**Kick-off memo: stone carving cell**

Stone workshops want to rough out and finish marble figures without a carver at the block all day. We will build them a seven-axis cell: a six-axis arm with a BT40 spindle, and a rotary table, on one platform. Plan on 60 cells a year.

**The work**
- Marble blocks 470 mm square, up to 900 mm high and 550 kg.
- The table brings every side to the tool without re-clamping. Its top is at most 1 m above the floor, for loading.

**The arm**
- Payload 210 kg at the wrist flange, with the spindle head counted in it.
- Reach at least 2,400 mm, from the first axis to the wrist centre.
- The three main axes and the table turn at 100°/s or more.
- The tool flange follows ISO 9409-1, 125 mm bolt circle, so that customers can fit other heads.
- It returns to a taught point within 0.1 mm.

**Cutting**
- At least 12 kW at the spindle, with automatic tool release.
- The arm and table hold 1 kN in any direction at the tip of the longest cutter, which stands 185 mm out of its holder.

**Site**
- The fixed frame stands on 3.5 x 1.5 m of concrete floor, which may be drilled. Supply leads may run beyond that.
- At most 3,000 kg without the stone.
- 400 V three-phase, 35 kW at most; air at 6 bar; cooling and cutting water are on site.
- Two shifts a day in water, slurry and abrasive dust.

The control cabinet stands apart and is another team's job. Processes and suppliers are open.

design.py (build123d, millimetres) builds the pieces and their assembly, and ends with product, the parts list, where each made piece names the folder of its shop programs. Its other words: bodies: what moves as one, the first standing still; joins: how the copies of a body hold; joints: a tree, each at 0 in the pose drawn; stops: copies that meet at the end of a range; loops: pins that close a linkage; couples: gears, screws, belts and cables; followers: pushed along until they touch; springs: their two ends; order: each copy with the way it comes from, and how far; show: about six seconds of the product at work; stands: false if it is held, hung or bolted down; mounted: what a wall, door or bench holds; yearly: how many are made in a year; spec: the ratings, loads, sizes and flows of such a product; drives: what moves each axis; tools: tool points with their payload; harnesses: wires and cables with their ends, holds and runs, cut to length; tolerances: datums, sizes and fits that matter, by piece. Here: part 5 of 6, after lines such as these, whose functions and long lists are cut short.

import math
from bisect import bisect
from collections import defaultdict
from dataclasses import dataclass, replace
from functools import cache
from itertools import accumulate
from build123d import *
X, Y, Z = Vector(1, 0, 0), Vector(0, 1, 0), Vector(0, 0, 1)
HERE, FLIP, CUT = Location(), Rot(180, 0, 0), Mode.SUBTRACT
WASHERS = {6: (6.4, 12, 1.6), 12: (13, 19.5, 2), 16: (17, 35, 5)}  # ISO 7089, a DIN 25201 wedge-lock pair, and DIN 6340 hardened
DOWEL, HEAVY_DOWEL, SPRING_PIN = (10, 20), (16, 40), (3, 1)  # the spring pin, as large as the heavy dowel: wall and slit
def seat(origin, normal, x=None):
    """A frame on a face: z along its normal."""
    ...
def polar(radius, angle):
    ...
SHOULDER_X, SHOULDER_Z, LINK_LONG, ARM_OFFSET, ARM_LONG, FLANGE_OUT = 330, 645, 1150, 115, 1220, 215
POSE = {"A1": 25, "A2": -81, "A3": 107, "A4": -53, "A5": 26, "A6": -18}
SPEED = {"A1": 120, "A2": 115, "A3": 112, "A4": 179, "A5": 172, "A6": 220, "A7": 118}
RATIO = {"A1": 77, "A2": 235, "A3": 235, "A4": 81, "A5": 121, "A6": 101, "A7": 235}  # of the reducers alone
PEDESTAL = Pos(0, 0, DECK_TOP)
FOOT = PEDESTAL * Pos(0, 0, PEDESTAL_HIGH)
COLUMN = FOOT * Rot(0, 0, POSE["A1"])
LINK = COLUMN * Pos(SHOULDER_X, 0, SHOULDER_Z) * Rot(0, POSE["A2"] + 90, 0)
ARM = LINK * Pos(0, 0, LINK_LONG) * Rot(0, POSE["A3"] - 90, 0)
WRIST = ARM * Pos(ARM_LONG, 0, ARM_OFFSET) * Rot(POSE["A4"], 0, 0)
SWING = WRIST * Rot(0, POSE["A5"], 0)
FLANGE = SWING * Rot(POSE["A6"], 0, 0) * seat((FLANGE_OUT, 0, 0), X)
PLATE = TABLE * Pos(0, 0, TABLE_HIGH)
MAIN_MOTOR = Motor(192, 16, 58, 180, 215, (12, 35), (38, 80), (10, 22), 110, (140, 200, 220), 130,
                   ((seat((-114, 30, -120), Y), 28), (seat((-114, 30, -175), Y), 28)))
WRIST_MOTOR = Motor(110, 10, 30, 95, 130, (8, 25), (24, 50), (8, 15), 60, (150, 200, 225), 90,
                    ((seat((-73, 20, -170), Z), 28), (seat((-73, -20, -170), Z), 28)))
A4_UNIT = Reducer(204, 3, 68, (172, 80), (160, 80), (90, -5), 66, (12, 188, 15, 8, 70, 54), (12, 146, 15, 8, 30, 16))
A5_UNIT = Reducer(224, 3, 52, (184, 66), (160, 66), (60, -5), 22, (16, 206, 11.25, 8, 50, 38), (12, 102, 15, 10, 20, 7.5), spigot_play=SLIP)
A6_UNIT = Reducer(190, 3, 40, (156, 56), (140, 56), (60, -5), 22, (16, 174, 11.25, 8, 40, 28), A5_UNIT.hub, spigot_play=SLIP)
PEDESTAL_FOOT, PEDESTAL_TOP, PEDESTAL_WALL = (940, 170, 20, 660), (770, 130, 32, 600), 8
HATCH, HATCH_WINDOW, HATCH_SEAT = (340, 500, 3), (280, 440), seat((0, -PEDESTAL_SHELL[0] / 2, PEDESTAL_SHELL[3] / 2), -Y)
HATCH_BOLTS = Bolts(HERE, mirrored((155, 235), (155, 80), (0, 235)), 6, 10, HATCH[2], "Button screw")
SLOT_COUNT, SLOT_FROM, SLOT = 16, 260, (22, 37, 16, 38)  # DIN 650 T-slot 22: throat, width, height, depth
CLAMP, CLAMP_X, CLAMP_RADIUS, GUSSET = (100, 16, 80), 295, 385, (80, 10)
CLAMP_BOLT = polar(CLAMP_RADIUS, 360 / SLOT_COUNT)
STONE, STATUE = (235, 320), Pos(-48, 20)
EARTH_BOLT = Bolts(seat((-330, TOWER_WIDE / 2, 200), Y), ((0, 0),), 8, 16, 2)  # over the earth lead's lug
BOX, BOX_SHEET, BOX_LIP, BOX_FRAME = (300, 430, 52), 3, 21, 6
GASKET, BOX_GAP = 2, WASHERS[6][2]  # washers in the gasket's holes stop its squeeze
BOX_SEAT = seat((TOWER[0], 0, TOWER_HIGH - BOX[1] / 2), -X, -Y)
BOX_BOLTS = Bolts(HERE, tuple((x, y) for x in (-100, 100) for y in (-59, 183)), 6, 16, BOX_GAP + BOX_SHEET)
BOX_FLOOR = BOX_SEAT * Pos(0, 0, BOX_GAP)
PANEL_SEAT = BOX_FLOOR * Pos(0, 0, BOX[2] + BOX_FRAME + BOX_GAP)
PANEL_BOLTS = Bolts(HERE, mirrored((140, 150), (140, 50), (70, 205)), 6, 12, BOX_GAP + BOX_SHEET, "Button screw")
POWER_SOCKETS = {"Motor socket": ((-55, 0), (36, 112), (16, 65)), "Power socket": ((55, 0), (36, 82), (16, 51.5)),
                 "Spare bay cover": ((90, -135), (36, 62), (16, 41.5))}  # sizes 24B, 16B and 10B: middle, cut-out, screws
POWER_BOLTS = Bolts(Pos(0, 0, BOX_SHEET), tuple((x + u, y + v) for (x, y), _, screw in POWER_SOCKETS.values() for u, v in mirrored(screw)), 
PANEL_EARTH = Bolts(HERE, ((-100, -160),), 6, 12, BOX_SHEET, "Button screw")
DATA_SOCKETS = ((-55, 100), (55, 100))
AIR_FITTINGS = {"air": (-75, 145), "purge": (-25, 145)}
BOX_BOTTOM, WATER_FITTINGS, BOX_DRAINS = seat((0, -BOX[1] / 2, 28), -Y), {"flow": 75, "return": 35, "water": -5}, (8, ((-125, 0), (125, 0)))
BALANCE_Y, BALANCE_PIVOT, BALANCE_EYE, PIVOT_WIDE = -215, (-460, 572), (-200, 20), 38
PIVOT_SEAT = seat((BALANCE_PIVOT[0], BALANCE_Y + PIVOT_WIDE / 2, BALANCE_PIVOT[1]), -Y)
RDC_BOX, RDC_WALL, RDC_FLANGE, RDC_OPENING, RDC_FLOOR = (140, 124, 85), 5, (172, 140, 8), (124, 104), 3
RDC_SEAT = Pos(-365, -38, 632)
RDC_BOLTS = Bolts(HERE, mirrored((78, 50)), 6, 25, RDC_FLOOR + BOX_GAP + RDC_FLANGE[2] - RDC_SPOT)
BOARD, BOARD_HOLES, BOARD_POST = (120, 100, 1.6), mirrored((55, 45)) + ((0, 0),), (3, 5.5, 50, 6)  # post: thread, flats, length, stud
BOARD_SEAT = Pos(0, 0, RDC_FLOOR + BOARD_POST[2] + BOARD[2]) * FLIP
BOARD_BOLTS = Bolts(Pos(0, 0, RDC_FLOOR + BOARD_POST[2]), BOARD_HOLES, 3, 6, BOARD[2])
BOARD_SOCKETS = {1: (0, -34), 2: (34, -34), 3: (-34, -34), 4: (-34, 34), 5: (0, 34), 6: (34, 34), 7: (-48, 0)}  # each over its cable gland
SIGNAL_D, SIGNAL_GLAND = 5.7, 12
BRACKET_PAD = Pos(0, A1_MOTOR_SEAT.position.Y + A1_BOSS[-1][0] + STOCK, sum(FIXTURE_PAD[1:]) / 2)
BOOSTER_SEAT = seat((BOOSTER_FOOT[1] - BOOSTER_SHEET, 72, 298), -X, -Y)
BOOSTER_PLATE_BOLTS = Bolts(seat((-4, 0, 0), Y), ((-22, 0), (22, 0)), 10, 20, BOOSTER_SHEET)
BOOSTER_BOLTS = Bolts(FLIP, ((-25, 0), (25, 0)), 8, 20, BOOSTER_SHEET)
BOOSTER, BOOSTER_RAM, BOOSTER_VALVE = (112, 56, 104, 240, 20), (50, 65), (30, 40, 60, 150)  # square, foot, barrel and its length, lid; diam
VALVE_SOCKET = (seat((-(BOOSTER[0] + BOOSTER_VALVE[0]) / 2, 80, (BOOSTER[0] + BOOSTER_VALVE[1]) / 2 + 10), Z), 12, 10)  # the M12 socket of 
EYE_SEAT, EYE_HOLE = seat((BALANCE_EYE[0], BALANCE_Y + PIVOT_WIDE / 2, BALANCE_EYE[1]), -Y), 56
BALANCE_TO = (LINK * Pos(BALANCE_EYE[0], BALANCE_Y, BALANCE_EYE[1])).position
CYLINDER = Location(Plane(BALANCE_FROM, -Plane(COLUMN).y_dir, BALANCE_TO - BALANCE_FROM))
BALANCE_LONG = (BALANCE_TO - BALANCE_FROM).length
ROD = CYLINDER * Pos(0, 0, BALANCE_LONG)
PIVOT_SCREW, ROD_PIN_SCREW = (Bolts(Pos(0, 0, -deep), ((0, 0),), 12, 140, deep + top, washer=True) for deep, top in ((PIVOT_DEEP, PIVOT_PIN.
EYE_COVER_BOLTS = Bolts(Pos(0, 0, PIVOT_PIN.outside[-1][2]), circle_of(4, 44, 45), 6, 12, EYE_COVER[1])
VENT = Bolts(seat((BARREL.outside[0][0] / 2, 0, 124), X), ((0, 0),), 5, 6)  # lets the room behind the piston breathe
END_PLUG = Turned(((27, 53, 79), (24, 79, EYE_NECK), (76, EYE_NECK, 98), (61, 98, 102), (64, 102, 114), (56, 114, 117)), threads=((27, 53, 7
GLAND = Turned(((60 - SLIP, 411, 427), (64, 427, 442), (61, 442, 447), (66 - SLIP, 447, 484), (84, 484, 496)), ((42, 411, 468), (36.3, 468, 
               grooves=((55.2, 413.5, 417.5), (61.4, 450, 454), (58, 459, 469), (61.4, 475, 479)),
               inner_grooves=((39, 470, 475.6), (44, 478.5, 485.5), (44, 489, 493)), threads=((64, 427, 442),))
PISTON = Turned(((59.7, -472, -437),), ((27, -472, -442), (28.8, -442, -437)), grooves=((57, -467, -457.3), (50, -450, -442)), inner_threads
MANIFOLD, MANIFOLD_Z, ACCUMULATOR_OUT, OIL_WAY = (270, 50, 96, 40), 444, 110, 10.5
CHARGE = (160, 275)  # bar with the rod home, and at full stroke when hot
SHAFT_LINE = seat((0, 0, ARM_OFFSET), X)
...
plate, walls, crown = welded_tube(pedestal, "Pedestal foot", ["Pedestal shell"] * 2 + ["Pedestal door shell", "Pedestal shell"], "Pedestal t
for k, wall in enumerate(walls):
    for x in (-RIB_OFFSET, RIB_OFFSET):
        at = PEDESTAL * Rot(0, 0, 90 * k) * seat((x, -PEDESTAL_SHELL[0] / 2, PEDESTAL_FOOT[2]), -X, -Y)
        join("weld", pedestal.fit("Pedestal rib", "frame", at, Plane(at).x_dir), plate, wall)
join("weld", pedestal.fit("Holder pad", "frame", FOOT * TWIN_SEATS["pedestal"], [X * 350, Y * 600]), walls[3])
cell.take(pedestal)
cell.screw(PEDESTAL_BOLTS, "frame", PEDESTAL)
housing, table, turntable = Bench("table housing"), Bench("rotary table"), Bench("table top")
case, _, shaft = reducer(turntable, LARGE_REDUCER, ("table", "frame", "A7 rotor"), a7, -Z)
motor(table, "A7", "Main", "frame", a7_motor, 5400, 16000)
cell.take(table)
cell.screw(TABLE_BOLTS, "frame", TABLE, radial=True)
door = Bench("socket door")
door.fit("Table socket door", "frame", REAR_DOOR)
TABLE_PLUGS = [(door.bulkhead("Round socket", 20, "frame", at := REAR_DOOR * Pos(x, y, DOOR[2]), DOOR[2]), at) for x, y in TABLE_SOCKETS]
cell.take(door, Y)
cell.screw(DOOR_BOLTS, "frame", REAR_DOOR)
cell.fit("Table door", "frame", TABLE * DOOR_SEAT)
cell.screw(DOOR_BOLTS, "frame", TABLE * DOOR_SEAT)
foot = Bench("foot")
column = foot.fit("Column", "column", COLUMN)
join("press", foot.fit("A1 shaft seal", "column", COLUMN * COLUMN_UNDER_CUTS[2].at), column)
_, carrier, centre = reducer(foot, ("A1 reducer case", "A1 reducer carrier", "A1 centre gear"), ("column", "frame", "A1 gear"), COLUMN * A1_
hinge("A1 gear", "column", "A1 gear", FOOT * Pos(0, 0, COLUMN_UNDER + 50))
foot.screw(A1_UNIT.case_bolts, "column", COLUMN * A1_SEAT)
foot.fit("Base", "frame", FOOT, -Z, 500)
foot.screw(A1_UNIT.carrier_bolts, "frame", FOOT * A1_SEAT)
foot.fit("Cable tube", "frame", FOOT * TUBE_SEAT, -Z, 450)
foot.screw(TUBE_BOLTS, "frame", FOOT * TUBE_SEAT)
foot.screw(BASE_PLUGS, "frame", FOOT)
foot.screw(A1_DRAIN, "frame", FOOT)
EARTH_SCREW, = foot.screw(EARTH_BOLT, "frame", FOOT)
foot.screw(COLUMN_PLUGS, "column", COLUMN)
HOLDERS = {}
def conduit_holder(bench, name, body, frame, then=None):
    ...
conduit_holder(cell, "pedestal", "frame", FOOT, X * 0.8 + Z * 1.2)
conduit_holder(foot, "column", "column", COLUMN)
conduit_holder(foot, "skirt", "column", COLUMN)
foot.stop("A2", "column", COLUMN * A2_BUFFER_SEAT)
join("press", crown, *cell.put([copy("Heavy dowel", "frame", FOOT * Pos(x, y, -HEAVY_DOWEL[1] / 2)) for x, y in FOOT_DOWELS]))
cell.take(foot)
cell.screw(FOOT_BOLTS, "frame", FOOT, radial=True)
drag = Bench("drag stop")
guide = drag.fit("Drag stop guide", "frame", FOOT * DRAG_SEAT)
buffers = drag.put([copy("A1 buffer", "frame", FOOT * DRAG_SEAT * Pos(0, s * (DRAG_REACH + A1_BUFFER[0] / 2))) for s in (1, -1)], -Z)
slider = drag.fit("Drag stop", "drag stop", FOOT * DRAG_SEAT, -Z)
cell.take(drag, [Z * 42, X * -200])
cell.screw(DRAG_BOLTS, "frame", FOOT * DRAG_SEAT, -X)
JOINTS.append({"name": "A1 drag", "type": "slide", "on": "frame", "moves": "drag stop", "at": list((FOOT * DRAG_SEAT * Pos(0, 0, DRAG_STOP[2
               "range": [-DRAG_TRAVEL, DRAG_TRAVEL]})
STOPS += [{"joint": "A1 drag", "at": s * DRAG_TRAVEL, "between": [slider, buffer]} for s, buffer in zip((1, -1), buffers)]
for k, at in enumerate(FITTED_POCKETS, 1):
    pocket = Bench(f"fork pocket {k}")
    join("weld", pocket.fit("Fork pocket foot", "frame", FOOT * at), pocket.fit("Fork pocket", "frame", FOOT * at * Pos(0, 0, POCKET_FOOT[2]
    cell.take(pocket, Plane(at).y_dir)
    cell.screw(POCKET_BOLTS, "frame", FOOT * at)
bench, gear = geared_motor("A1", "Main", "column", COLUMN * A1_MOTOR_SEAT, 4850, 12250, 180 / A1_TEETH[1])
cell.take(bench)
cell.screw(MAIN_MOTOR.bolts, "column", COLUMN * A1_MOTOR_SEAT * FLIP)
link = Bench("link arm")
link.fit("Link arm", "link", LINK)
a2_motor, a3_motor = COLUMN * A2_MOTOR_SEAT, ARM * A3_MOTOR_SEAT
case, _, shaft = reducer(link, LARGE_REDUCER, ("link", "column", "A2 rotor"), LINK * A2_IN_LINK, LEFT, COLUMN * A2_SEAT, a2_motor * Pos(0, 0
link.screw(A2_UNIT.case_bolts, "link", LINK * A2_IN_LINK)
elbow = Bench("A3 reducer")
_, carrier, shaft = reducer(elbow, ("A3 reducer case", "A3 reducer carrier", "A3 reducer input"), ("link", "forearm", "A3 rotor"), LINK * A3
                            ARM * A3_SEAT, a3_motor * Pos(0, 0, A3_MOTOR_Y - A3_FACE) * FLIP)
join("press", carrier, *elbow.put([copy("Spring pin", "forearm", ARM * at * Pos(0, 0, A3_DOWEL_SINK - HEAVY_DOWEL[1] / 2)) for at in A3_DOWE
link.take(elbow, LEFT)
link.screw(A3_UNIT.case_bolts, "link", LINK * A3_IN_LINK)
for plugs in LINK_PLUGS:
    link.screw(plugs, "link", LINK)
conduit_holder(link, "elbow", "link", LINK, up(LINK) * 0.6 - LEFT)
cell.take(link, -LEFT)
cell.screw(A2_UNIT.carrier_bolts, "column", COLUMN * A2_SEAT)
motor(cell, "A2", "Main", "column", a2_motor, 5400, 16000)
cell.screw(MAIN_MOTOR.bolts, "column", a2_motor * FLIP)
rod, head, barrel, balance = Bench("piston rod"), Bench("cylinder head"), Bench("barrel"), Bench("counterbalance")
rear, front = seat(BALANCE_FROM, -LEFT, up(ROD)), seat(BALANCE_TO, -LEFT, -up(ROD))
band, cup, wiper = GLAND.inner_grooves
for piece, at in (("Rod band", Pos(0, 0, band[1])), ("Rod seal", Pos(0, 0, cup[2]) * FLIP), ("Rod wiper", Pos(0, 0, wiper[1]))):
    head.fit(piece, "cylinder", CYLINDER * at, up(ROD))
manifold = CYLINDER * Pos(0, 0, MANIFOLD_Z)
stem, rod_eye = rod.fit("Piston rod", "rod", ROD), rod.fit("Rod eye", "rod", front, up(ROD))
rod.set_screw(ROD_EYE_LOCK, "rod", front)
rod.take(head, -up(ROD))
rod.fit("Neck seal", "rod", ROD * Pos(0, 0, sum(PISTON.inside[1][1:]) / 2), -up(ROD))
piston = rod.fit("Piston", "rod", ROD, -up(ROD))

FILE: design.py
rod.set_screw(PISTON_LOCK, "rod", ROD)
cup, _ = (rod.fit(piece, "rod", ROD * Pos(0, 0, z), -up(ROD)) for piece, (_, z, _) in zip(("Piston seal", "Piston band"), PISTON.grooves[::-1]))
join("press", cup, piston)
join("glue", stem, rod_eye, piston)
plug, rear_eye = barrel.fit("End plug", "cylinder", CYLINDER), barrel.fit("Rear eye", "cylinder", rear, -up(ROD))
barrel.set_screw(REAR_EYE_LOCK, "cylinder", rear)
join("glue", plug, rear_eye, barrel.fit("Barrel", "cylinder", CYLINDER))
barrel.fit("Breather", "cylinder", CYLINDER * VENT.at, travel=30)
balance.take(barrel)
balance.take(rod, up(ROD))
for piece, port in zip(("Port plug", "Pressure gauge", "Filling valve"), (*MANIFOLD_PORTS, VALVE_PORT)):
    balance.fit(piece, "cylinder", manifold * port.at)
for name, body, on, at in ((rear_eye, "cylinder", "column", rear), (rod_eye, "rod", "link", front)):
    inner, outer = balance.bearing("5008", on, body, at * Pos(0, 0, -PIVOT_WIDE / 2), -LEFT)
    join("press", outer, name)
cell.take(balance, (Z * 0.3 - up(ROD)).normalized(), 900)
ORDER[-1]["turn"] = {"at": list(BALANCE_TO), "axis": list(LEFT), "angle": 16}
for piece, body, at, screw in (("Pivot pin", "column", COLUMN * PIVOT_SEAT, PIVOT_SCREW), ("Rod pin", "link", LINK * EYE_SEAT, ROD_PIN_SCREW)):
    cell.fit(piece, body, at)
    cell.screw(screw, body, at)
cell.put([copy("Accumulator", "cylinder", at) for at in ACCUMULATOR_PORTS.on(manifold).places()], [up(ROD) * -14, LEFT * -300])
cell.fit("Eye cover", "column", COLUMN * PIVOT_SEAT * EYE_COVER_BOLTS.at)
cell.screw(EYE_COVER_BOLTS, "column", COLUMN * PIVOT_SEAT)
hinge("balance pivot", "column", "cylinder", rear)
stroke = [END_PLUG.outside[-1][2] - PISTON.outside[0][1] - BALANCE_LONG, GLAND.outside[0][1] - PISTON.outside[0][2] - BALANCE_LONG]
JOINTS.append({"name": "balance stroke", "type": "slide", "on": "cylinder", "moves": "rod", "at": list(manifold.position), "axis": list(up(ROD)), "range": stroke})
OIL_FLOW = {"of": "oil", "bar": CHARGE[1], "bore": 2, "in": list((manifold * Pos(0, ACCUMULATOR_OUT, MANIFOLD[3] / 2)).position), "out": list((manifold * Pos(0, 24, -60)).position)}

# Forearm casting and the A3 motor
forearm = cell.fit("Forearm", "forearm", ARM, LEFT)
cell.screw(ARM_BOLTS, "forearm", ARM)
motor(cell, "A3", "Main", "forearm", a3_motor, 4900, 12250)
cell.screw(MAIN_MOTOR.bolts, "forearm", a3_motor * FLIP)
cell.stop("A3", "forearm", ARM * A3_BUFFER_SEAT)
for plug in (*ARM_PLUGS, FILL_PLUG, BRIDGE_PLUGS):
    cell.screw(plug, "forearm", ARM)
conduit_holder(cell, "belly", "forearm", ARM)
conduit_holder(cell, "drum", "forearm", ARM)

# The A5 and A6 shafts, one in the other, in their cartridge
SHAFTS = {axis: ARM * SHAFT_LINE * Rot(0, 0, angle) for axis, (angle, _) in WRIST_DRIVES.items()}
apex = {axis: at * Pos(0, 0, ARM_LONG) * FLIP for axis, at in SHAFTS.items()}


def tube_end(bench, tube, axis, size, floor, way):
    """A seal and a needle bearing in a tube's end, which opens that way along the shafts."""
    at = SHAFTS[axis] * Pos(0, 0, floor) * (HERE if way > 0 else FLIP)
    seal = f"Tube seal {size}"
    join("press", tube, bench.fit(seal, f"{axis} shaft", at), bench.fit(f"Needle bearing {size}", f"{axis} shaft", at * Pos(0, 0, SHAFT_SEALS[seal][2])))


line = Bench("drive line")
a6_nose = line.fit("A6 pinion shaft", "A6 shaft", SHAFTS["A6"])
inner, outer = line.bearing("6803", "A6 shaft", "A5 shaft", SHAFTS["A6"] * Pos(0, 0, MIDDLE[0]), -AHEAD)
join("press", inner, a6_nose)
join("press", a6_shaft := line.fit("A6 shaft", "A6 shaft", SHAFTS["A6"], -AHEAD), a6_nose)
tube, nose = line.fit("A5 shaft", "A5 shaft", SHAFTS["A5"], -AHEAD, 800), line.fit("A5 pinion shaft", "A5 shaft", SHAFTS["A5"], AHEAD, 800)
join("press", nose, tube)
tube_end(line, tube, "A5", 17, A5_SHAFT.inside[0][2], -1)
tube_end(line, nose, "A5", 17, A5_PINION_SHAFT.inside[1][1], 1)
line.key("A6 shaft", SHAFTS["A6"], SHAFT_KEYS["A6"][1], AHEAD * 60, 3.2)
rear_seat, _, seal_seat, front_seat = (WRIST * ALONG_X * Pos(0, 0, z) for _, z, _ in CARTRIDGE.inside)
ring = line.fit("A5 steady ring", "A5 shaft", rear_seat, travel=400)
join("glue", ring, nose)
inner, second = line.bearing("6908", "A5 shaft", "wrist", rear_seat, -AHEAD, 1200)
join("press", inner, ring)
cartridge = line.fit("Pinion cartridge", "wrist", WRIST * ALONG_X, travel=400)
join("press", line.fit("Cartridge seal", "wrist", seal_seat), cartridge)
inner, outer = line.bearing("6007", "A5 shaft", "wrist", front_seat, AHEAD)
join("press", inner, nose)
join("press", cartridge, outer, second)
line.key("A5 shaft", SHAFTS["A5"], SHAFT_KEYS["A5"][1])
join("press", a5_pinion := line.fit("A5 bevel pinion", "A5 shaft", apex["A5"], AHEAD), nose)
line.clip(32, "A5 shaft", SHAFTS["A5"] * Pos(0, 0, A5_PINION_SHAFT.grooves[0][1]), AHEAD)
join("press", a6_pinion := line.fit("A6 bevel gear", "A6 shaft", apex["A6"], AHEAD), a6_nose)
line.clip(15, "A6 shaft", SHAFTS["A6"] * Pos(0, 0, A6_PINION_SHAFT.grooves[0][1]), AHEAD)


def meshed(at, mate, count):
    """The frame, turned so that its gear meshes with a like gear on 'mate'."""
    toward = [(a.inverse() * b * Pos(0, 0, 1)).position for a, b in ((at, mate), (mate, at))]
    return at * Rot(0, 0, sum(math.degrees(math.atan2(way.Y, way.X)) for way in toward) - 180 / count)


def hand_reducer(axis, on, moves, at, turn, wheel, apex_at):
    """A wrist reducer with the bevel wheel on its input, which an anvil backs through the carrier's bore; cheek or flange closes that later."""
    bench, body = Bench(f"{axis} reducer"), f"{axis} input"
    spin = apex_at * Pos(0, 0, (at.position - apex_at.position).length)
    _, carrier, shaft = reducer(bench, [f"{axis} reducer {part}" for part in ("case", "carrier", "input")], (on, moves, body), at, up(at), turn, spin)
    join("press", gear := bench.fit(wheel, body, apex_at, -up(at)), shaft)
    bench.clip(15, body, at * Pos(0, 0, STUB_SHOULDER[axis] - STUB - CLIP[15][1]), -up(at))
    hinge(body, on, body, at * Pos(0, 0, -30))
    couple(body, axis, -RATIO[axis], shaft, carrier, unit=True)
    return bench, gear


def cross_drive(body, at, shaft_at):
    """A cross shaft in its trunnion, with its bevel gear."""
    bench, out = Bench(body), up(at)
    trunnion, shaft = bench.fit("Trunnion", "swing", at), bench.fit("Cross shaft", body, shaft_at)
    for (_, z, _), way in zip(TRUNNION.inside[::2], (-out, out)):
        inner, outer = bench.bearing("6003", body, "swing", at * Pos(0, 0, z), way)
        join("press", inner, shaft)
        join("press", outer, trunnion)
    for size in CROSS_KEYS:
        bench.key(body, shaft_at, size)
    bevel = bench.fit("A6 bevel gear", body, shaft_at, -out)
    bench.clip(15, body, shaft_at * Pos(0, 0, CROSS_SHAFT.grooves[0][2] - CLIP[15][1]), -out)
    wrist.take(bench, out, 200)
    wrist.screw(TRUNNION_BOLTS, "swing", at)
    spur = wrist.fit("Ear gear", body, shaft_at)
    wrist.clip(15, body, shaft_at * Pos(0, 0, EAR_GEAR_Z[2]), out)
    join("press", shaft, bevel, spur)
    hinge(body, "swing", body, at * Pos(0, 0, 68))
    return bevel, spur


# In-line wrist
wrist = Bench("wrist")
housing = wrist.fit("Wrist body", "wrist", WRIST)
across = up(WRIST * TO_LEFT)
join("glue", housing, *(wrist.fit("A5 buffer", "wrist", WRIST * at) for at in A5_BUFFER_SEATS))
wrist.screw(WRIST_PLUG, "wrist", WRIST)
join("press", wrist.fit("A5 shaft seal", "wrist", WRIST * WRIST_SIDE_CUTS[3].at), housing)
support, outer = wrist.bearing("6010", "swing", "wrist", WRIST * WRIST_SIDE_CUTS[2].at, across)
join("press", outer, housing)
wrist.take(line, -AHEAD)
a6_carrier = FLANGE * FLANGE_BOLTS.at
bench, wheel = hand_reducer("A5", "wrist", "swing", WRIST * A5_SEAT, SWING * A5_SEAT, "A5 bevel wheel", meshed(WRIST * TO_LEFT, apex["A5"], A5_BEVEL[0]))
couple("A5 shaft", "A5 input", 1, a5_pinion, wheel)
wrist.take(bench, across)
wrist.screw(A5_UNIT.case_bolts, "wrist", WRIST * A5_SEAT)
swing = wrist.fit("Swing housing", "swing", SWING, up(SWING * ALONG_X))
join("press", swing, *wrist.put([copy("Dowel", "swing", SWING * A5_SEAT * Pos(x, y, -DOWEL[1] / 2)) for x, y in CHEEK_DOWELS], across))
wrist.fit("Drive cheek", "swing", SWING * A5_SEAT)
wrist.screw(A5_UNIT.carrier_bolts, "swing", SWING * A5_SEAT)
wrist.screw(CHEEK_BOLTS, "swing", SWING * A5_SEAT)
wrist.fit("Cheek cover", "swing", cover := SWING * A5_SEAT * Pos(0, 0, CHEEK_THICK))
wrist.screw(CHEEK_COVER_BOLTS, "swing", cover)
first_seat, second_seat = (SWING * Pos(x, 0) * TO_RIGHT for x in (0, EAR_CENTRES))
first_shaft = meshed(first_seat, apex["A6"], A6_BEVEL[0])
second_shaft = meshed(second_seat, first_shaft, EAR_TEETH)
wrist.fit("V-ring", "swing", SWING * V_RING_SEAT, up(SWING), 150)
first_bevel, first_spur = cross_drive("first cross shaft", first_seat, first_shaft)
join("glue", support, "Trunnion-1")
second_bevel, second_spur = cross_drive("second cross shaft", second_seat, second_shaft)
wrist.fit("Ear cover", "swing", SWING * EAR_SEAT)
wrist.screw(EAR_COVER_BOLTS, "swing", SWING * EAR_SEAT)
for plug in SWING_PLUGS:
    wrist.screw(plug, "swing", SWING)
bench, wheel = hand_reducer("A6", "swing", "flange", SWING * A6_SEAT, a6_carrier, "A6 bevel gear", meshed(SWING * Pos(EAR_CENTRES, 0) * ALONG_X, second_shaft, A6_BEVEL[0]))
couple("second cross shaft", "A6 input", -1, second_bevel, wheel)
couple("first cross shaft", "second cross shaft", -1, first_spur, second_spur)
couple("A6 shaft", "first cross shaft", 1, a6_pinion, first_bevel)
wrist.take(bench, up(FLANGE))
wrist.screw(A6_UNIT.case_bolts, "swing", SWING * A6_SEAT)
flange = wrist.fit("Tool flange", "flange", FLANGE)
wrist.screw(FLANGE_BOLTS, "flange", FLANGE)
_, carrier, shaft = reducer(wrist, ("A4 reducer case", "A4 reducer carrier", "A4 input sleeve"), ("forearm", "wrist", "A4 shaft"), ARM * A4_SEAT, -AHEAD,
                            WRIST * WRIST_BOLTS.at, SHAFTS["A4"] * Pos(0, 0, A4_SEAT.position.X))
couple("A4 shaft", "A4", -RATIO["A4"], shaft, carrier, unit=True)
wrist.screw(WRIST_BOLTS, "wrist", WRIST, radial=True)
outer_shaft = Bench("A4 shaft")
a4_tube = outer_shaft.fit("A4 shaft", "A4 shaft", SHAFTS["A4"])
outer_shaft.key("A4 shaft", SHAFTS["A4"], SHAFT_KEYS["A4"][1])
wrist.take(outer_shaft, -AHEAD, 1100)
tube_end(wrist, a4_tube, "A4", 35, A4_SHAFT.inside[0][2], -1)
cell.take(wrist, AHEAD, 1100)
cell.screw(A4_UNIT.case_bolts, "forearm", ARM * A4_SEAT, radial=True)

# Spur gears and the three wrist motors, at the forearm's rear
join("press", forearm, cell.fit("A4 shaft seal", "forearm", ARM * ARM_REAR_CUTS[2].at), cell.fit("Needle bearing 40", "forearm", ARM * ARM_REAR_CUTS[3].at * Pos(0, 0, 2)))
inner, outer = cell.bearing("6010", "A4 shaft", "forearm", SHAFTS["A4"] * Pos(0, 0, BRIDGE[0]), -AHEAD)
join("press", inner, a4_tube)
join("press", outer, forearm)
cell.put([copy("Wide washer M6", "forearm", at) for at in RETAINER_BOLTS.on(ARM).places()], -AHEAD, 100)
cell.screw(RETAINER_BOLTS, "forearm", ARM)
WHEELS = {}
for (axis, (_, start)), shaft in zip(WRIST_DRIVES.items(), (a4_tube, tube, a6_shaft)):
    body, (d, _) = f"{axis} shaft", SHAFT_KEYS[axis][0]
    cell.key(body, SHAFTS[axis], SHAFT_KEYS[axis][0], AHEAD * -150)
    WHEELS[axis] = cell.fit(f"{axis} gear", body, SHAFTS[axis] * Pos(0, 0, start), -AHEAD)
    join("press", WHEELS[axis], shaft)
    cell.clip(d, body, SHAFTS[axis] * Pos(0, 0, start - CLIP[d][1]), -AHEAD)
    hinge(body, "forearm", body, SHAFTS[axis] * Pos(0, 0, start))
join("press", forearm, *cell.put([copy("Dowel", "forearm", ARM * MOTOR_PLATE_SEAT * at * Pos(0, 0, -DOWEL[1] / 2)) for at in MOTOR_PLATE_DOWELS], -AHEAD))
cell.fit("Motor plate", "forearm", ARM * MOTOR_PLATE_SEAT, -AHEAD)
cell.screw(MOTOR_PLATE_BOLTS, "forearm", ARM * MOTOR_PLATE_SEAT)
cell.screw(LEVEL_PLUG, "forearm", ARM * MOTOR_PLATE_SEAT)
for axis, (angle, _) in WRIST_DRIVES.items():
    at = ARM * MOTOR_PLATE_SEAT * WRIST_MOTOR_SEATS[axis]
    small, large = WRIST_TEETH[axis]
    bench, gear = geared_motor(axis, "Wrist", "forearm", at, *((890, 2200) if axis == "A6" else (1400, 3500)), angle + 180 + 180 / small - WRIST_MOTOR_SEATS[axis].orientation.Z)
    couple(f"{axis} rotor", f"{axis} shaft", -large / small, gear, WHEELS[axis])
    # Turning A4 also turns the A5 and A6 trains, and A5 the A6 train, which the controller adds; each couple follows its own axis alone
    DRIVES[-1] |= {"A5": {"with": "A4"}, "A6": {"with": "A5"}}.get(axis, {})
    cell.take(bench, -AHEAD)
    cell.screw(WRIST_MOTOR.bolts, "forearm", at * FLIP)

# Spindle head
mount = Bench("spindle bracket")
mount.fit("Spindle bracket", "flange", FLANGE)
for z in SADDLE_Z:
    mount.fit("Saddle", "flange", HEAD * Pos(0, 0, z), up(FLANGE))
    mount.screw(SADDLE_BOLTS, "flange", HEAD * Pos(0, 0, z))
mount.put([copy("Anchor post", "flange", at) for at in ANCHOR_STUDS.on(HEAD * Pos(0, 0, SADDLE_Z[0])).places()], -up(HEAD), 30)
join("press", cell.fit("Dowel", "flange", FLANGE * Pos(*FLANGE_PIN, -DOWEL[1] / 2)), flange)
cell.take(mount, up(FLANGE))
cell.screw(BRACKET_BOLTS, "flange", FLANGE)
unit = Bench("spindle")
spindle = unit.put([copy("Spindle body", "flange", HEAD), copy("Spindle rotor", "tool", HEAD), copy("Tool holder", "tool", HEAD)])
unit.fit("Front cap", "flange", HEAD, -up(HEAD), 500)
cell.take(unit, up(FLANGE))
DRIVES.append({"joint": "spindle", "by": spindle[:2], "rated": 24, "peak": 32, "speed": 18000 * 6})
for z in SADDLE_Z:
    join("clamp", cell.fit("Saddle cap", "flange", HEAD * Pos(0, 0, z), up(FLANGE)), spindle[0])
    cell.screw(CAP_BOLTS, "flange", HEAD * Pos(0, 0, z))
cell.fit("Cutter", "tool", HEAD * CUTTER_THREAD.at)
cell.put([copy("Water nozzle", "flange", at * Rot(0, 0, 180 * k)) for k, at in enumerate(NOZZLE_PORTS.on(HEAD).places())], up(HEAD))
cap = Bench("hose inlet")
cap.fit("Rear cap back", "flange", HEAD)
cap.fit("Anchor plate", "flange", HEAD)
INLET_GLAND = cap.bulkhead("Conduit gland", 50, "flange", HEAD * HOSE_INLET, END_WALL + ANCHOR_PLATE[2])
cell.take(cap, -up(HEAD))
cell.screw(ANCHOR_BOLTS, "flange", HEAD)

# Boxes, ready for the harnesses
dress = Bench("dress tray")
sheet = dress.fit("Dress tray", "forearm", ARM * DRESS_SEAT)
for bolts in DRESS_COVER_BOLTS:
    dress.clinch(sheet, bolts, "forearm", ARM * DRESS_SEAT, DRESS_SHEET)
DRESS_GLAND = dress.bulkhead("Conduit gland", 50, "forearm", ARM * DRESS_SEAT * DRESS_INLET, DRESS_SHEET)
cell.take(dress, up(ARM))
cell.screw(DRESS_BOLTS, "forearm", ARM * DRESS_SEAT)
retractor, SLIDE_AT = Bench("retractor"), ARM * DRESS_SEAT * SLIDE_SEAT
CARRIAGE = retractor.fit("Retractor slide", "retractor", SLIDE_AT)
for k, place in enumerate(ROLLER_SPOTS, 1):
    at = SLIDE_AT * Pos(*place)
    retractor.fit("Retractor roller", f"roller {k}", at, (at.position - SLIDE_AT.position).normalized(), 100)
    retractor.fit("Shoulder screw", "retractor", at * Pos(0, 0, AXLE[1] / 2), travel=100)
    retractor.fit("Washer M6", "retractor", at * FLIP * Pos(0, 0, AXLE[1] / 2), travel=30)
    retractor.fit("Lock nut M6", "retractor", at * FLIP * Pos(0, 0, AXLE[1] / 2 + WASHERS[6][2]), travel=30)
    hinge(f"roller {k}", "retractor", f"roller {k}", at)
retractor.put([copy("Retractor rod", "forearm", at) for at in ROD_BOLTS[0].on(ARM * DRESS_SEAT).places(-ROD_LONG)], AHEAD, 500)
SPRINGS = []
for place in ROD_SPOTS:
    behind, start, stop = (SLIDE_AT * ALONG_X * Pos(*place, x) for x in (-SLIDE[1] - COLLAR[2], SLIDE_GUIDE[0], SLIDE_GUIDE[0] + SPRING[4]))
    collar = retractor.fit("Retractor buffer", "forearm", behind, -AHEAD)
    SPRINGS.append({"copy": retractor.fit("Retractor spring", "forearm", start, travel=400), "from": ["retractor", list(start.position)], "to": ["forearm", list(stop.position)]})
STOPS += [{"joint": "retractor", "at": at, "between": [CARRIAGE, other]} for at, other in ((0, collar), (SLIDE_TRAVEL, sheet))]
cell.take(retractor, up(ARM))
for bolts in ROD_BOLTS:
    cell.screw(bolts, "forearm", ARM * DRESS_SEAT)
join("snap", sheet, cell.fit("Hose bush", "forearm", ARM * DRESS_SEAT * DRESS_OUTLET, travel=40))
JOINTS.append({"name": "retractor", "type": "slide", "on": "forearm", "moves": "retractor", "at": list((SLIDE_AT * Pos(SLIDE_GUIDE[0], 0)).position), "axis": list(AHEAD), "range": [0, SLIDE_TRAVEL]})
cell.fit("Hose guide", "forearm", ARM * GUIDE_SEAT)
cell.screw(stud_hole(GUIDE_SEAT), "forearm", ARM)
cell.fit("Hose guide", "wrist", WRIST * WRIST_GUIDE_SEAT)
cell.screw(stud_hole(WRIST_GUIDE_SEAT), "wrist", WRIST)
booster = Bench("booster")

BOOSTER_AT = COLUMN * BRACKET_PAD * BOOSTER_SEAT
booster.fit("Booster plate", "column", COLUMN * BRACKET_PAD)
booster.fit("Booster", "column", BOOSTER_AT)
booster.screw(BOOSTER_BOLTS, "column", BOOSTER_AT)
cell.take(booster, LEFT)
cell.screw(BOOSTER_PLATE_BOLTS, "column", COLUMN * BRACKET_PAD)
converter = Bench("resolver converter")
converter.fit("Resolver floor", "column", COLUMN * RDC_SEAT)
BOARD_GLANDS = {number: (converter.bulkhead("Cable gland", SIGNAL_GLAND, "column", at := COLUMN * RDC_SEAT * FLIP * Pos(*place), RDC_FLOOR), at) for number, place in BOARD_SOCKETS.items()}
converter.put([copy("Board post", "column", COLUMN * RDC_SEAT * Pos(x, y, RDC_FLOOR)) for x, y in BOARD_HOLES], Z, 20)
converter.fit("Resolver board", "column", COLUMN * RDC_SEAT * BOARD_SEAT, Z)
converter.screw(BOARD_BOLTS, "column", COLUMN * RDC_SEAT)
cell.take(converter)


def fit_gasket(piece, body, at, bolts):
    cell.fit(piece, body, at)
    cell.put([copy("Washer M6", body, place) for place in bolts.on(at).places()], up(at))


fit_gasket("Box gasket", "frame", FOOT * BOX_SEAT, BOX_BOLTS)
junction, mouth = Bench("connector box"), FOOT * PANEL_SEAT * Pos(0, 0, -BOX_GAP)
join("weld", junction.fit("Connector box", "frame", FOOT * BOX_FLOOR), junction.fit("Box frame", "frame", mouth * Pos(0, 0, -BOX_FRAME)))
HOSE_PLUGS = {name: (junction.bulkhead("Hose fitting", 14, "frame", at := FOOT * BOX_FLOOR * BOX_BOTTOM * Pos(x, 0), BOX_SHEET), at) for name, x in WATER_FITTINGS.items()}
cell.take(junction, -X)
BOND_SCREW = cell.screw(BOX_BOLTS, "frame", FOOT * BOX_SEAT, -X)[1]
fit_gasket("Panel gasket", "frame", mouth, PANEL_BOLTS)
WIRED_AFTER = "Panel gasket-1"

# The panel is wired while it is held off the box; its service loops go back into the base as it is put on
panel = Bench("connector panel")
panel.fit("Connector panel", "frame", FOOT * PANEL_SEAT)
on_panel = lambda place: FOOT * PANEL_SEAT * Pos(*place, BOX_SHEET)
POWER_PLUGS = [(panel.fit(piece, "frame", on_panel(place)), on_panel(place)) for piece, (place, _, _) in POWER_SOCKETS.items()]
for bolts in (POWER_BOLTS, PANEL_EARTH):
    panel.screw(bolts, "frame", FOOT * PANEL_SEAT)
    *_, PANEL_NUT = panel.put([copy(f"Nut M{bolts.d}", "frame", FOOT * PANEL_SEAT * Pos(x, y) * FLIP) for x, y in bolts.spots], X, 30)
DATA_PLUGS = [(panel.bulkhead("Round socket", 20, "frame", at, BOX_SHEET), at) for at in map(on_panel, DATA_SOCKETS)]
HOSE_PLUGS |= {name: (panel.bulkhead("Hose fitting", 14, "frame", on_panel(place), BOX_SHEET), on_panel(place)) for name, place in AIR_FITTINGS.items()}
cell.take(panel, -X)
cell.screw(PANEL_BOLTS, "frame", mouth)

# Covers
hatch = PEDESTAL * Pos(0, 0, PEDESTAL_FOOT[2]) * Rot(0, 0, 180) * HATCH_SEAT
cell.fit("Pedestal door", "frame", hatch)
cell.screw(HATCH_BOLTS, "frame", hatch)
fit_gasket("Resolver gasket", "column", COLUMN * RDC_SEAT * Pos(0, 0, RDC_FLOOR), RDC_BOLTS)
cell.fit("Resolver box", "column", COLUMN * RDC_SEAT * Pos(0, 0, RDC_FLOOR + BOX_GAP))
cell.screw(RDC_BOLTS, "column", COLUMN * RDC_SEAT)
cell.fit("Dress cover", "forearm", ARM * DRESS_SEAT)
for bolts in DRESS_COVER_BOLTS:
    cell.screw(bolts, "forearm", ARM * DRESS_SEAT)
cell.fit("Rear cap", "flange", HEAD, up(FLANGE))
cell.fit("Shroud", "flange", HEAD, up(FLANGE))
for bolts in SHROUD_BOLTS:
    cell.screw(bolts, "flange", HEAD)
for at in END_SCREWS[0] + END_SCREWS[1]:
    cell.fit("Tapping screw", "flange", HEAD * at, travel=20)

# The work and its eight clamps
stone = cell.fit("Stone", "table", PLATE, -Y, 1200)
join("rests", stone, "Table plate-1")
for k in range(4):
    side = PLATE * Rot(0, 0, 90 * k)
    cell.fit("Batten", "table", side * Pos(STONE[0], 0), Plane(side).x_dir)
    for s in (1, -1):
        slot = side * Rot(0, 0, s * 360 / SLOT_COUNT) * Pos(CLAMP_RADIUS, 0, SLOT[2] - SLOT[3])
        cell.fit("T-nut", "table", slot, Plane(slot).x_dir)
        clamp, at = Bench(f"clamp {2 * k + (s > 0) + 1}"), side * Pos(CLAMP_X, s * CLAMP_BOLT[1])
        gusset = at * Pos(CLAMP[1], s * (CLAMP[2] / 2 - GUSSET[1]), CLAMP[1]) * TO_RIGHT
        join("weld", clamp.fit("Clamp angle", "table", at), clamp.fit("Clamp gusset", "table", gusset, Z))
        cell.take(clamp, Z, 100)
        cell.screw(HOLD_DOWN, "table", at)
        cell.screw(JACK_SCREW, "table", at)


# ================================================================ wiring
# The cabinet (left out) holds the drives, the 24 V supply and the stop circuit, which cuts the drives and drops all brakes.
# Rail              source                        load                          cable
# 400 V, 18 A       servo drives 1, 2, 3, 7       motors A1, A2, A3, A7         4 x 4 screened, from X30 (A7: X71)
# 400 V, 10 A       servo drives 4, 5, 6          motors A4, A5, A6             4 x 1.5 screened, from X30
# 24 V, 1 A each    the drives' brake outputs     seven brakes                  two more cores of 0.5 in each motor cable
# 24 V, 0.3 A       cabinet supply                resolver board                4 x 0.34 screened with the RS-485 pair, from X31
# 7 V, 8 kHz, 80 mA three bridges on the board    resolvers A1 to A6, two each  6 x 0.14 screened, from J1 to J6 (A7: from its drive, by X72)
# 380 V, 28 A       spindle inverter              spindle                       4 x 6 screened, from X40
# 24 V, 0.1 A       cabinet inputs                tool sensors, thermistor      6 x 0.14 screened, from X41
# 24 V, 0.1 A       cabinet output                the booster's valve           2 x 0.25, from X41; switched on only while the spindle stands still
# Currents are continuous; the drives give 55 A and 26 A for seconds, and trip on overload and short circuit.
# The cabinet fuses each 24 V circuit at 2 A, and the board has its own 500 mA fuse. The base has its own 10 mm2 earth lead.
# Five hoses bring cooling flow and return, cutting water, sealing air for the spindle's nose, and air for the booster, whose oil line releases the tool.
# X30 has one module for each motor: phases on its three 40 A contacts, brake on the first two of 10 A. Each PE core has its own terminal on the earth rail.
# The spindle hose slides in two guides on the arm's left side, with a slack bow between them and another from the wrist to the head;
# once the wrist has taken up both, the retractor pays out the rest.
# The ranges are the bare arm's. With this head and hose, the cell's soft limits are 180 degrees each way on A4 and A6, and 90 on A5:
# near the ends of A5 the head itself can reach the forearm, and would crush the hose there.
# A3 stays above 0 degrees with any head, and below 140 with more than this one's 70 kg, which spares A2 when the nitrogen is hot.
# The controller holds the seven axis motors to 12 kW together at their shafts, which keeps the cell's draw under 35 kW.
MOTOR_CORES = {"U": "black", "V": "brown", "W": "grey", "PE": "green-yellow", "BRAKE+": "red 0.5 mm2", "BRAKE-": "blue 0.5 mm2"}
RESOLVER_COLOURS = ("white", "brown", "green", "yellow", "grey", "pink")
SENSOR_CORES = [(net, colour, 0.1) for net, colour in zip(("sensor 24V", "sensor 0V", "clamped", "released", "PTC 1", "PTC 2"), RESOLVER_COLOURS)]
VALVE_CORES, VALVE_PINS = [("valve 0V", "blue", 0.1), ("valve 24V", "red", 0.1)], (3, 4)  # the usual pins of an M12 valve plug
SIGNAL_CABLE, HOSE, JACKET = "6x0.14 screened robot cable", {"kind": "PU hose", "d": 8}, "conduit 32"
MODULE_PINS, X30_PINS = 7, 48
HARNESSES = []


def spot(frame, *place):
    return [round(value, 2) for value in (frame * Pos(*place)).position]


def way(frame, *places):
    return [spot(frame, *place) for place in places]


def end(on, by, at, **more):
    return {"on": on, "by": by, "at": spot(at, 0, 0, 0), "out": list(up(at)), "row": list(Plane(at).y_dir), **more}


def breakout(frame, place, along):
    return {"at": spot(frame, *place), "along": list(up(frame * Location(Plane((0, 0, 0), z_dir=along))))}


def held(name, side=1):
    part, at = HOLDERS[name]
    return {"by": part, "at": spot(at, 0, side * LANE, HOLDER[1] / 2), "along": list(Plane(at).x_dir)}


def conduit(*via, cover=JACKET):
    return {"via": list(via), "cover": cover}


def motor_plug(axis, resolver=False):
    kind, at, stator, brake = MOTORS[axis]
    socket = kind.sockets[resolver][0]
    return end(stator if socket.position.Z > -kind.lengths[0] else brake, "M23 12" if resolver else "M23 6", at * socket, keyed=f"label {axis} and the lead's length")


def panel_end(plug, by, inside, panel="Connector panel-1"):
    """The back of a panel socket, or the plug in front of it."""
    part, at = plug
    more = {"amps": 40} if "heavy" in by else {"fitted_in_place": inside}
    if by == "fitting":
        return end(part, by, at * (Pos(0, 0, -16) * FLIP if inside else Pos(0, 0, 24)))
    return end(panel, by, at * Pos(0, 0, -12) * FLIP, drawn=part, **more) if inside else end(part, by, at * Pos(0, 0, 28), **more)


def pins(first=1):
    return range(first, first + len(MOTOR_CORES))


def module_pins(axis):
    """A motor's contacts in X30, in the order of its cores."""
    k = list(POSE).index(axis)
    u, v, w, plus, minus, _ = pins(MODULE_PINS * k + 1)
    return u, v, w, MODULE_PINS * len(POSE) + k + 1, plus, minus


def cable(kind, start, stop, cores, start_pins, stop_pins=pins()):
    return {"kind": kind, "from": start, "to": stop, "cores": [[net, str(a), str(b), colour, amps] for (net, colour, amps), a, b in zip(cores, start_pins, stop_pins)]}


def motor_cable(axis, start, stop, start_pins=pins(), stop_pins=pins()):
    size, amps, across = (4, 18, 12.5) if MOTORS[axis][0] is MAIN_MOTOR else (1.5, 10, 9.2)
    cores = [(net if net == "PE" else f"{axis} {net}", colour, amps if net in "UVW" else int(net != "PE")) for net, colour in MOTOR_CORES.items()]
    return cable(f"6x{size} screened robot cable", start, stop, cores, start_pins, stop_pins) | {"d": across}


def resolver_nets(number):
    """Two resolvers share each excitation amplifier."""
    amplifier = (number + 1) // 2
    return f"EXC{amplifier}_P", f"EXC{amplifier}_N", f"SIN{number}", "BIAS", f"COS{number}", "BIAS"


def resolver_cable(axis, start, stop, first_pin=1):
    cores = [(net, colour, 0.04) for net, colour in zip(resolver_nets(int(axis[1])), RESOLVER_COLOURS)]
    return cable(SIGNAL_CABLE, start, stop, cores, pins(first_pin)) | {"d": SIGNAL_D}


def data_cable(start, stop, first_pin=1):
    return cable("4x0.34 screened robot cable", start, stop, [("+24V", "red", 0.3), ("GND", "blue", 0.3), ("BUS_A", "white", 0.03), ("BUS_B", "green", 0.03)], pins(first_pin))


def spindle_cable(start, stop):
    cores = [(net if net == "PE" else f"spindle {net}", colour, 28 * (net != "PE")) for net, colour in list(MOTOR_CORES.items())[:4]]
    return cable("4x6 screened robot cable", start, stop, cores, pins())


def sensor_cable(start, stop):
    return cable(SIGNAL_CABLE, start, stop, SENSOR_CORES, pins())


def valve_cable(start, stop):
    return cable("2x0.25 robot cable", start, stop, VALVE_CORES, pins(len(SENSOR_CORES) + 1), VALVE_PINS)


def control_cable(start, stop, first_pin):
    """From the cabinet, sensors and valve share one cable."""
    cores = SENSOR_CORES + VALVE_CORES
    return cable("8x0.14 screened robot cable", start, stop, cores, range(first_pin, first_pin + len(cores)), range(1, 1 + len(cores)))


def hose(start, stop):
    return {**HOSE, "from": start, "to": stop} | ({"kind": "hydraulic hose 250 bar"} if stop == "oil" else {})


def board_plug(number):
    return {"board": "Resolver board-1", "ref": f"J{number}", "keyed": f"label J{number}", "fitted_in_place": True}


def board_gland(number):
    part, at = BOARD_GLANDS[int(number)]
    return {"by": part, "at": spot(at, 0, 0, 10), "along": list(up(at))}


def twist_loop(y):
    """From the pedestal's clamp down and round, and up the A1 axis: the metre on the axis takes the twist."""
    return [1850, *way(FOOT, (-325, y, -560), (-278, y, -675), (-163, y, -722), (-48, y, -675), (0, y, -560), (0, y, -100))]


def service_loop(y):
    """From behind the panel in a bow to the pedestal's clamp: its slack lets the panel come 200 off the box."""
    return conduit("fan", 690, *way(FOOT, (-170, y, 75), (-105, y, -20), (-130, y, -135), (-235, y, -205), (-312, y, -285)), "pedestal", cover="ties")


def fan(y):
    return breakout(FOOT, (-275, y, 95), (1, 0, 0))


def through_guide(frame):
    return way(frame, *((x, GUIDE_LANE, (HOLDER[1] + GUIDE_BORE - CONDUIT) / 2) for x in (20, -20)))


def harness(name, after, ends, holds, runs, cables):
    HARNESSES.append({"name": name, "ends": ends, "holds": holds, "runs": runs, "cables": cables} | ({"after": after} if after else {}))


ARM_AXES, CARRIED_AXES, BOARD_LEAD = list(POSE), list(POSE)[2:], 53
harness("Arm cable set", WIRED_AFTER,
        {"X30": panel_end(POWER_PLUGS[0], f"heavy-duty {X30_PINS}", True), "X31": panel_end(DATA_PLUGS[0], "M23 9", True),
         **{f"{axis} motor": motor_plug(axis) for axis in ARM_AXES}, **{f"{axis} resolver": motor_plug(axis, True) for axis in CARRIED_AXES},
         **{f"J{number}": board_plug(number) for number in range(3, 8)}},
        {**{name: held(name) for name in ("pedestal", "column", "drum")}, **{name: held(name, -1) for name in ("skirt", "elbow", "belly")}, "fan": fan(LANE),
         **{f"gland {number}": board_gland(number) for number in range(3, 8)}, "tail": breakout(COLUMN, (-388, -50, 412), (-0.15, -0.8, -0.6))},
        [conduit("X30", 166, "fan", cover="ties"), ["X31", 202, "fan"], service_loop(LANE),
         conduit("pedestal", *twist_loop(LANE), *way(COLUMN, (0, 25, 250), (-10, 22, 410), (-70, 5, 495)), "column", cover="braid"),
         ["column", 495, *way(COLUMN, (-265, 70, 520), (-250, 220, 540)), "A1 motor"],
         ["column", 800, *way(COLUMN, (-255, 0, 590), (-180, 10, 690), (20, 70, 820), (160, 105, 835)), "A2 motor"],
         ["column", 305, *way(COLUMN, (-360, -28, 530)), "gland 7"], conduit("column", 290, *way(COLUMN, (-260, 8, 503), (-350, 4, 465)), "tail", cover="ties"),
         *([f"gland {axis[1]}", 245, "tail"] for axis in CARRIED_AXES), *([f"gland {number}", BOARD_LEAD, f"J{number}"] for number in range(3, 8)),
         conduit("tail", 585, *way(COLUMN, (-380, -140, 380), (-330, -236, 360), (-228, -308, 350), (-100, -324, 344)), "skirt",
                 1720, *way(COLUMN, (150, -321, 330), (280, -308, 324), (375, -285, 370), (408, -262, 470)), *way(LINK, (55, -245, -55), (28, -270, 200), (28, -298, 550), (28, -292, 850)), "elbow",
                 920, *way(LINK, (85, -345, 1080), (200, -475, 1000), (345, -445, 950), (400, -260, 965)), *way(ARM, (325, -105, -72)), "belly",
                 335, *way(ARM, (215, 62, -100), (115, 45, -170)), "drum"),
         ["drum", 400, *way(ARM, (-140, 45, -190), (-185, 130, -140)), "A3 motor"], ["drum", 445, *way(ARM, (-150, 70, -190), (-185, 180, -140)), "A3 resolver"],
         *(["drum", length, *way(ARM, (-140, 80, -130), (-185, y, 40), (-185, y - 20, 220)), f"A4 {plug}"] for plug, y, length in (("motor", 150, 740), ("resolver", 165, 790))),
         *(["drum", length, *way(ARM, (-150, y, -105)), f"{axis} {plug}"] for axis, y, length in (("A5", -20, 385), ("A6", 45, 370)) for plug in ("motor", "resolver"))],
        [*(motor_cable(axis, "X30", f"{axis} motor", module_pins(axis)) for axis in ARM_AXES), data_cable("X31", "J7"),
         *(resolver_cable(axis, f"J{axis[1]}", f"{axis} resolver") for axis in CARRIED_AXES)])
for axis, length, *places in (("A1", 520, (-345, 10, 555), (-295, 70, 535), (-250, 230, 590)), ("A2", 850, (-315, -8, 565), (-265, -18, 570), (-225, -25, 640), (20, 80, 840), (160, 155, 850))):
    harness(f"{axis} resolver lead", WIRED_AFTER, {"board": board_plug(axis[1]), "motor": motor_plug(axis, True)}, {"gland": board_gland(axis[1])},
            [["board", BOARD_LEAD, "gland", length, *way(COLUMN, *places), "motor"]], [resolver_cable(axis, "board", "motor")])

BOOSTER_PORTS = {"air": (-(BOOSTER[0] + BOOSTER_VALVE[0]) / 2, BOOSTER_VALVE[2]), "oil in": (0, -BOOSTER[1] / 2 - BOOSTER_RAM[1])}
SPINDLE_ENDS = {"power": ("screw", 115), "sensor": ("M12 8", 110)} | {name: ("fitting", 146) for name in (*WATER_FITTINGS, "oil", "purge")}
harness("Dress pack", WIRED_AFTER,
        {"X40": panel_end(POWER_PLUGS[1], "heavy-duty 4", True), "X41": panel_end(DATA_PLUGS[1], "M23 12", True),
         **{f"{name} in": panel_end(plug, "fitting", True) for name, plug in HOSE_PLUGS.items()},
         **{name: end("Spindle body-1", SPINDLE_ENDS[name][0], HEAD * Pos(*place, SPINDLE_Z[0] - high) * FLIP, fitted_in_place=True) for name, (place, _, high) in SPINDLE_PORTS.items()},
         **{name: end("Booster-1", "fitting", BOOSTER_AT * seat((*place, BOOSTER[0] / 2), -Y)) for name, place in BOOSTER_PORTS.items()},
         "valve": end("Booster-1", "M12 4", BOOSTER_AT * VALVE_SOCKET[0], fitted_in_place=True)},
        {**{name: held(name, -1) for name in ("pedestal", "column")}, **{name: held(name) for name in ("skirt", "elbow", "belly")}, "fan": fan(-LANE),
         "dress": {"by": DRESS_GLAND, "at": spot(ARM * DRESS_SEAT * DRESS_INLET, 0, 0, 9), "along": list(AHEAD)},
         "tail": breakout(COLUMN, (-326, -80, 405), (-0.05, -0.85, -0.55)), "booster": breakout(COLUMN, (-140, 380, 530), (0.7, 0.6, 0.35)),
         "gland": {"by": INLET_GLAND, "at": spot(HEAD * HOSE_INLET, 0, 0, 9), "along": list(up(HEAD))}},
        [["X40", 166, "fan"], ["X41", 202, "fan"], *([f"{name} in", 255, "fan"] for name in AIR_FITTINGS),
         *([f"{name} in", 295, spot(FOOT, -400, -across, 40), "fan"] for name, across in WATER_FITTINGS.items()), service_loop(-LANE),
         conduit("pedestal", *twist_loop(-LANE), *way(COLUMN, (0, -25, 250), (-10, -26, 410), (-70, -50, 495)), "column"),
         conduit("column", 570, *way(COLUMN, (-255, -40, 520), (-280, 60, 535), (-250, 220, 520)), "booster", cover="ties"),
         ["booster", 290, *way(COLUMN, (-30, 430, 620)), "air"], ["booster", 310, *way(COLUMN, (-105, 415, 600), (-135, 430, 715)), "valve"],
         conduit("column", 228, *way(COLUMN, (-240, -52, 500), (-303, -48, 460)), "tail", cover="ties"),
         ["oil in", 700, *way(COLUMN, (-60, 355, 495), (-230, 240, 485), (-290, 90, 500), (-290, 10, 500)), "tail"],
         conduit("tail", 495, *way(COLUMN, (-316, -150, 382), (-272, -235, 388), (-193, -303, 398), (-90, -322, 398)), "skirt",
                 1500, *way(COLUMN, (144, -318, 408), (235, -292, 440), (290, -262, 500)), *way(LINK, (-30, -240, -55), (-28, -270, 200), (-28, -298, 550), (-28, -292, 850)), "elbow",
                 940, *way(LINK, (50, -320, 1100), (205, -420, 1045), (375, -395, 1010), (445, -245, 990)), *way(ARM, (378, -85, -70)), "belly",
                 745, *way(ARM, (298, 105, -50), (345, 205, 15), (450, 255, 90), (500, 255, 200), (435, 245, 295)), "dress",
                 3300, *way(SLIDE_AT, (120, LOOP_RADIUS, 0), *((*polar(LOOP_RADIUS + 1, angle), 0) for angle in range(90, 271, 30)), (120, -LOOP_RADIUS, 0), (255, -LOOP_RADIUS, 0)),
                 *way(ARM, (440, 8, 302), (550, 95, 262)), *through_guide(ARM * GUIDE_SEAT), *way(ARM, (720, 200, 300), (760, 310, 390), (875, 310, 330), (915, 180, 135)),
                 *through_guide(WRIST * WRIST_GUIDE_SEAT), *way(WRIST, (-80, 165, 105), (-30, 130, 295), (140, 30, 400), (380, 20, 360), (455, 150, 285)), "gland"),
         *(["gland", length, name] for name, (_, length) in SPINDLE_ENDS.items())],
        [spindle_cable("X40", "power"), sensor_cable("X41", "sensor"), valve_cable("X41", "valve"), *(hose(f"{name} in", name) for name in (*HOSE_PLUGS, "oil"))])

for name, plug, by, length, wires in (("motor", 0, "M23 6", 215, motor_cable), ("resolver", 1, "M23 12", 250, resolver_cable)):
    harness(f"Table {name} lead", "@socket door", {"door": panel_end(TABLE_PLUGS[plug], by, True, "Table socket door-1"), "motor": motor_plug("A7", plug)}, {},
            [["door", length, "motor"]], [wires("A7", "door", "motor")])


# The leads to the cabinet lie on the floor, and go on outside the cell.
def cabinet(*place):
    return {"by": "open", "at": list(place), "out": [1, 0, 0]}


FLOOR_Y, FLOOR_Z = 915, 28  # the table's two cables enter their conduit where they reach the floor
harness("Table supply", None, {"X71": panel_end(TABLE_PLUGS[0], "M23 6", False), "X72": panel_end(TABLE_PLUGS[1], "M23 12", False), "cabinet": cabinet(-200, FLOOR_Y, FLOOR_Z)},
        {"fork": breakout(HERE, (1250, FLOOR_Y, FLOOR_Z), (-1, 0, 0))},
        [["X71", 1020, [1800, 520, 390], [1710, 720, 190], [1500, 875, 60], "fork"], ["X72", 1085, [1870, 520, 390], [1760, 750, 185], [1520, 900, 60], "fork"],
         conduit("fork", 1451, "cabinet", cover="conduit 40")],
        [motor_cable("A7", "cabinet", "X71"), resolver_cable("A7", "cabinet", "X72", 7)])
LEADS = {"heavy-duty": 260, "M23": 325, "fitting": 435}
for name, side, plugs, cables in (
        ("Arm supply", 1, {"X30": (POWER_PLUGS[0], f"heavy-duty {X30_PINS}"), "X31": (DATA_PLUGS[0], "M23 9")},
         [*(motor_cable(axis, "cabinet", "X30", module_pins(axis), module_pins(axis)) for axis in ARM_AXES), data_cable("cabinet", "X31", X30_PINS + 1)]),
        ("Spindle supply", -1, {"X40": (POWER_PLUGS[1], "heavy-duty 4"), "X41": (DATA_PLUGS[1], "M23 12")} | {name: (HOSE_PLUGS[name], "fitting") for name in AIR_FITTINGS},
         [spindle_cable("cabinet", "X40"), control_cable("cabinet", "X41", 5), *(hose("cabinet", name) for name in AIR_FITTINGS)])):
    harness(name, None, {**{key: panel_end(*plug, False) for key, plug in plugs.items()}, "cabinet": cabinet(-1150, side * 55, FLOOR_Z)},
            {"fork": breakout(FOOT, (-740, side * 55, -40), (-0.35, 0, -1))},
            [*(conduit(key, LEADS[by.split()[0]], "fork", cover="braid") for key, (_, by) in plugs.items()),
             conduit("fork", 1130, [-810, side * 55, 520], [-880, side * 55, 120], "cabinet", cover="conduit 40")], cables)
harness("Water supply", None, {**{name: panel_end(HOSE_PLUGS[name], "fitting", False) for name in WATER_FITTINGS}, "cabinet": cabinet(-1150, -110, 12)},
        {"fork": breakout(FOOT, (-440, -45, -380), (-0.25, -0.1, -1))},
        [*([name, 235, "fork"] for name in WATER_FITTINGS), conduit("fork", 1020, [-560, -95, 260], [-760, -115, 70], "cabinet", cover="braid")],
        [hose("cabinet", name) for name in WATER_FITTINGS])


def earth(name, after, start, stop, *via):
    harness(name, after, {"start": start, "stop": stop}, {}, [["start", *via, "stop"]], [])
    HARNESSES[-1]["wires"] = [["PE", "start.1", "stop.1", "10 mm2 green-yellow"]]


def lug(on, d, at, out):
    return {"on": on, "by": f"ring M{d}", "at": spot(at, 0, 0, 0), "out": list(out), "row": list(up(at))}


earth("Earth lead", None, lug(EARTH_SCREW, EARTH_BOLT.d, FOOT * EARTH_BOLT.at, -Z), cabinet(-1150, 95, 6), 1530, [-380, 175, 1020], [-600, 130, 860], [-760, 100, 480], [-900, 97, 110])
earth("Panel earth", WIRED_AFTER, lug(BOND_SCREW, BOX_BOLTS.d, BOX_BOLTS.on(FOOT * BOX_SEAT).places(BOX_BOLTS.grip)[1], -Z),
      lug(PANEL_NUT, PANEL_EARTH.d, PANEL_EARTH.on(FOOT * PANEL_SEAT).places()[0] * FLIP, Z), 470, *way(FOOT, (-370, 104, 205), (-272, 106, 140), (-370, 104, 70), (-425, 100, 10)))

CARVING = [
    (0.7, -1.3, 1.2, 6.7, 6, -27.5, 6.2, 0),  # approach
    (0.4, -3, 5.1, 8.6, 2.2, -25.4, 2.3, 0),  # a stroke from the cheek down the neck
    (0.6, -1.1, 9.7, 10.8, -0.1, -19.7, 0.2, 0),
    (0.5, -1.1, 12.7, 11.5, 0.1, -20.9, 0.4, 0),
    (0.5, 1.8, 4.1, 5.7, 5.8, -24.6, 6.1, 0),  # retract
    (1.6, -33.6, -21.2, 19.8, 47.7, -68, 39.3, 180),  # the table turns the face to the arm
    (0.4, -32.1, -16.3, 22.1, 48.8, -75.3, 37.6, 180),  # a stroke from brow to muzzle
    (0.5, -32.9, -18, 30.3, 53.4, -86.8, 38, 180),
    (0.5, -32.8, -20.9, 39.3, 57.9, -98.2, 38.2, 180),
    (0.5, -26.5, -31.8, 24.4, 43.1, -63.5, 26.4, 180),  # retract
    (1.6, 0, 0, 0, 0, 0, 0, 360),
]
SHOW = [{"move": {**dict(zip(SPEED, angles)), "spindle": 720 * k}, "seconds": seconds} for k, (seconds, *angles) in enumerate(CARVING, 1)]

def copies(piece, shape):
    return [at * shape for at in PLACES[piece]]


if __name__ == "__main__":
    assembly = Compound(children=[
        *copies("Deck", make_deck()),  # Deck
        *copies("Side beam", make_side_beam()),  # Side beam
        *copies("End beam", make_end_beam()),  # End beam
        *copies("Cross beam", make_cross_beam()),  # Cross beam
        *copies("Floor pad", make_floor_pad()),  # Floor pad
        *copies("Lifting eye", make_lifting_eye()),  # Lifting eye
        *copies("Pedestal foot", make_pedestal_foot()),  # Pedestal foot
        *copies("Pedestal shell", make_pedestal_shell()),  # Pedestal shell
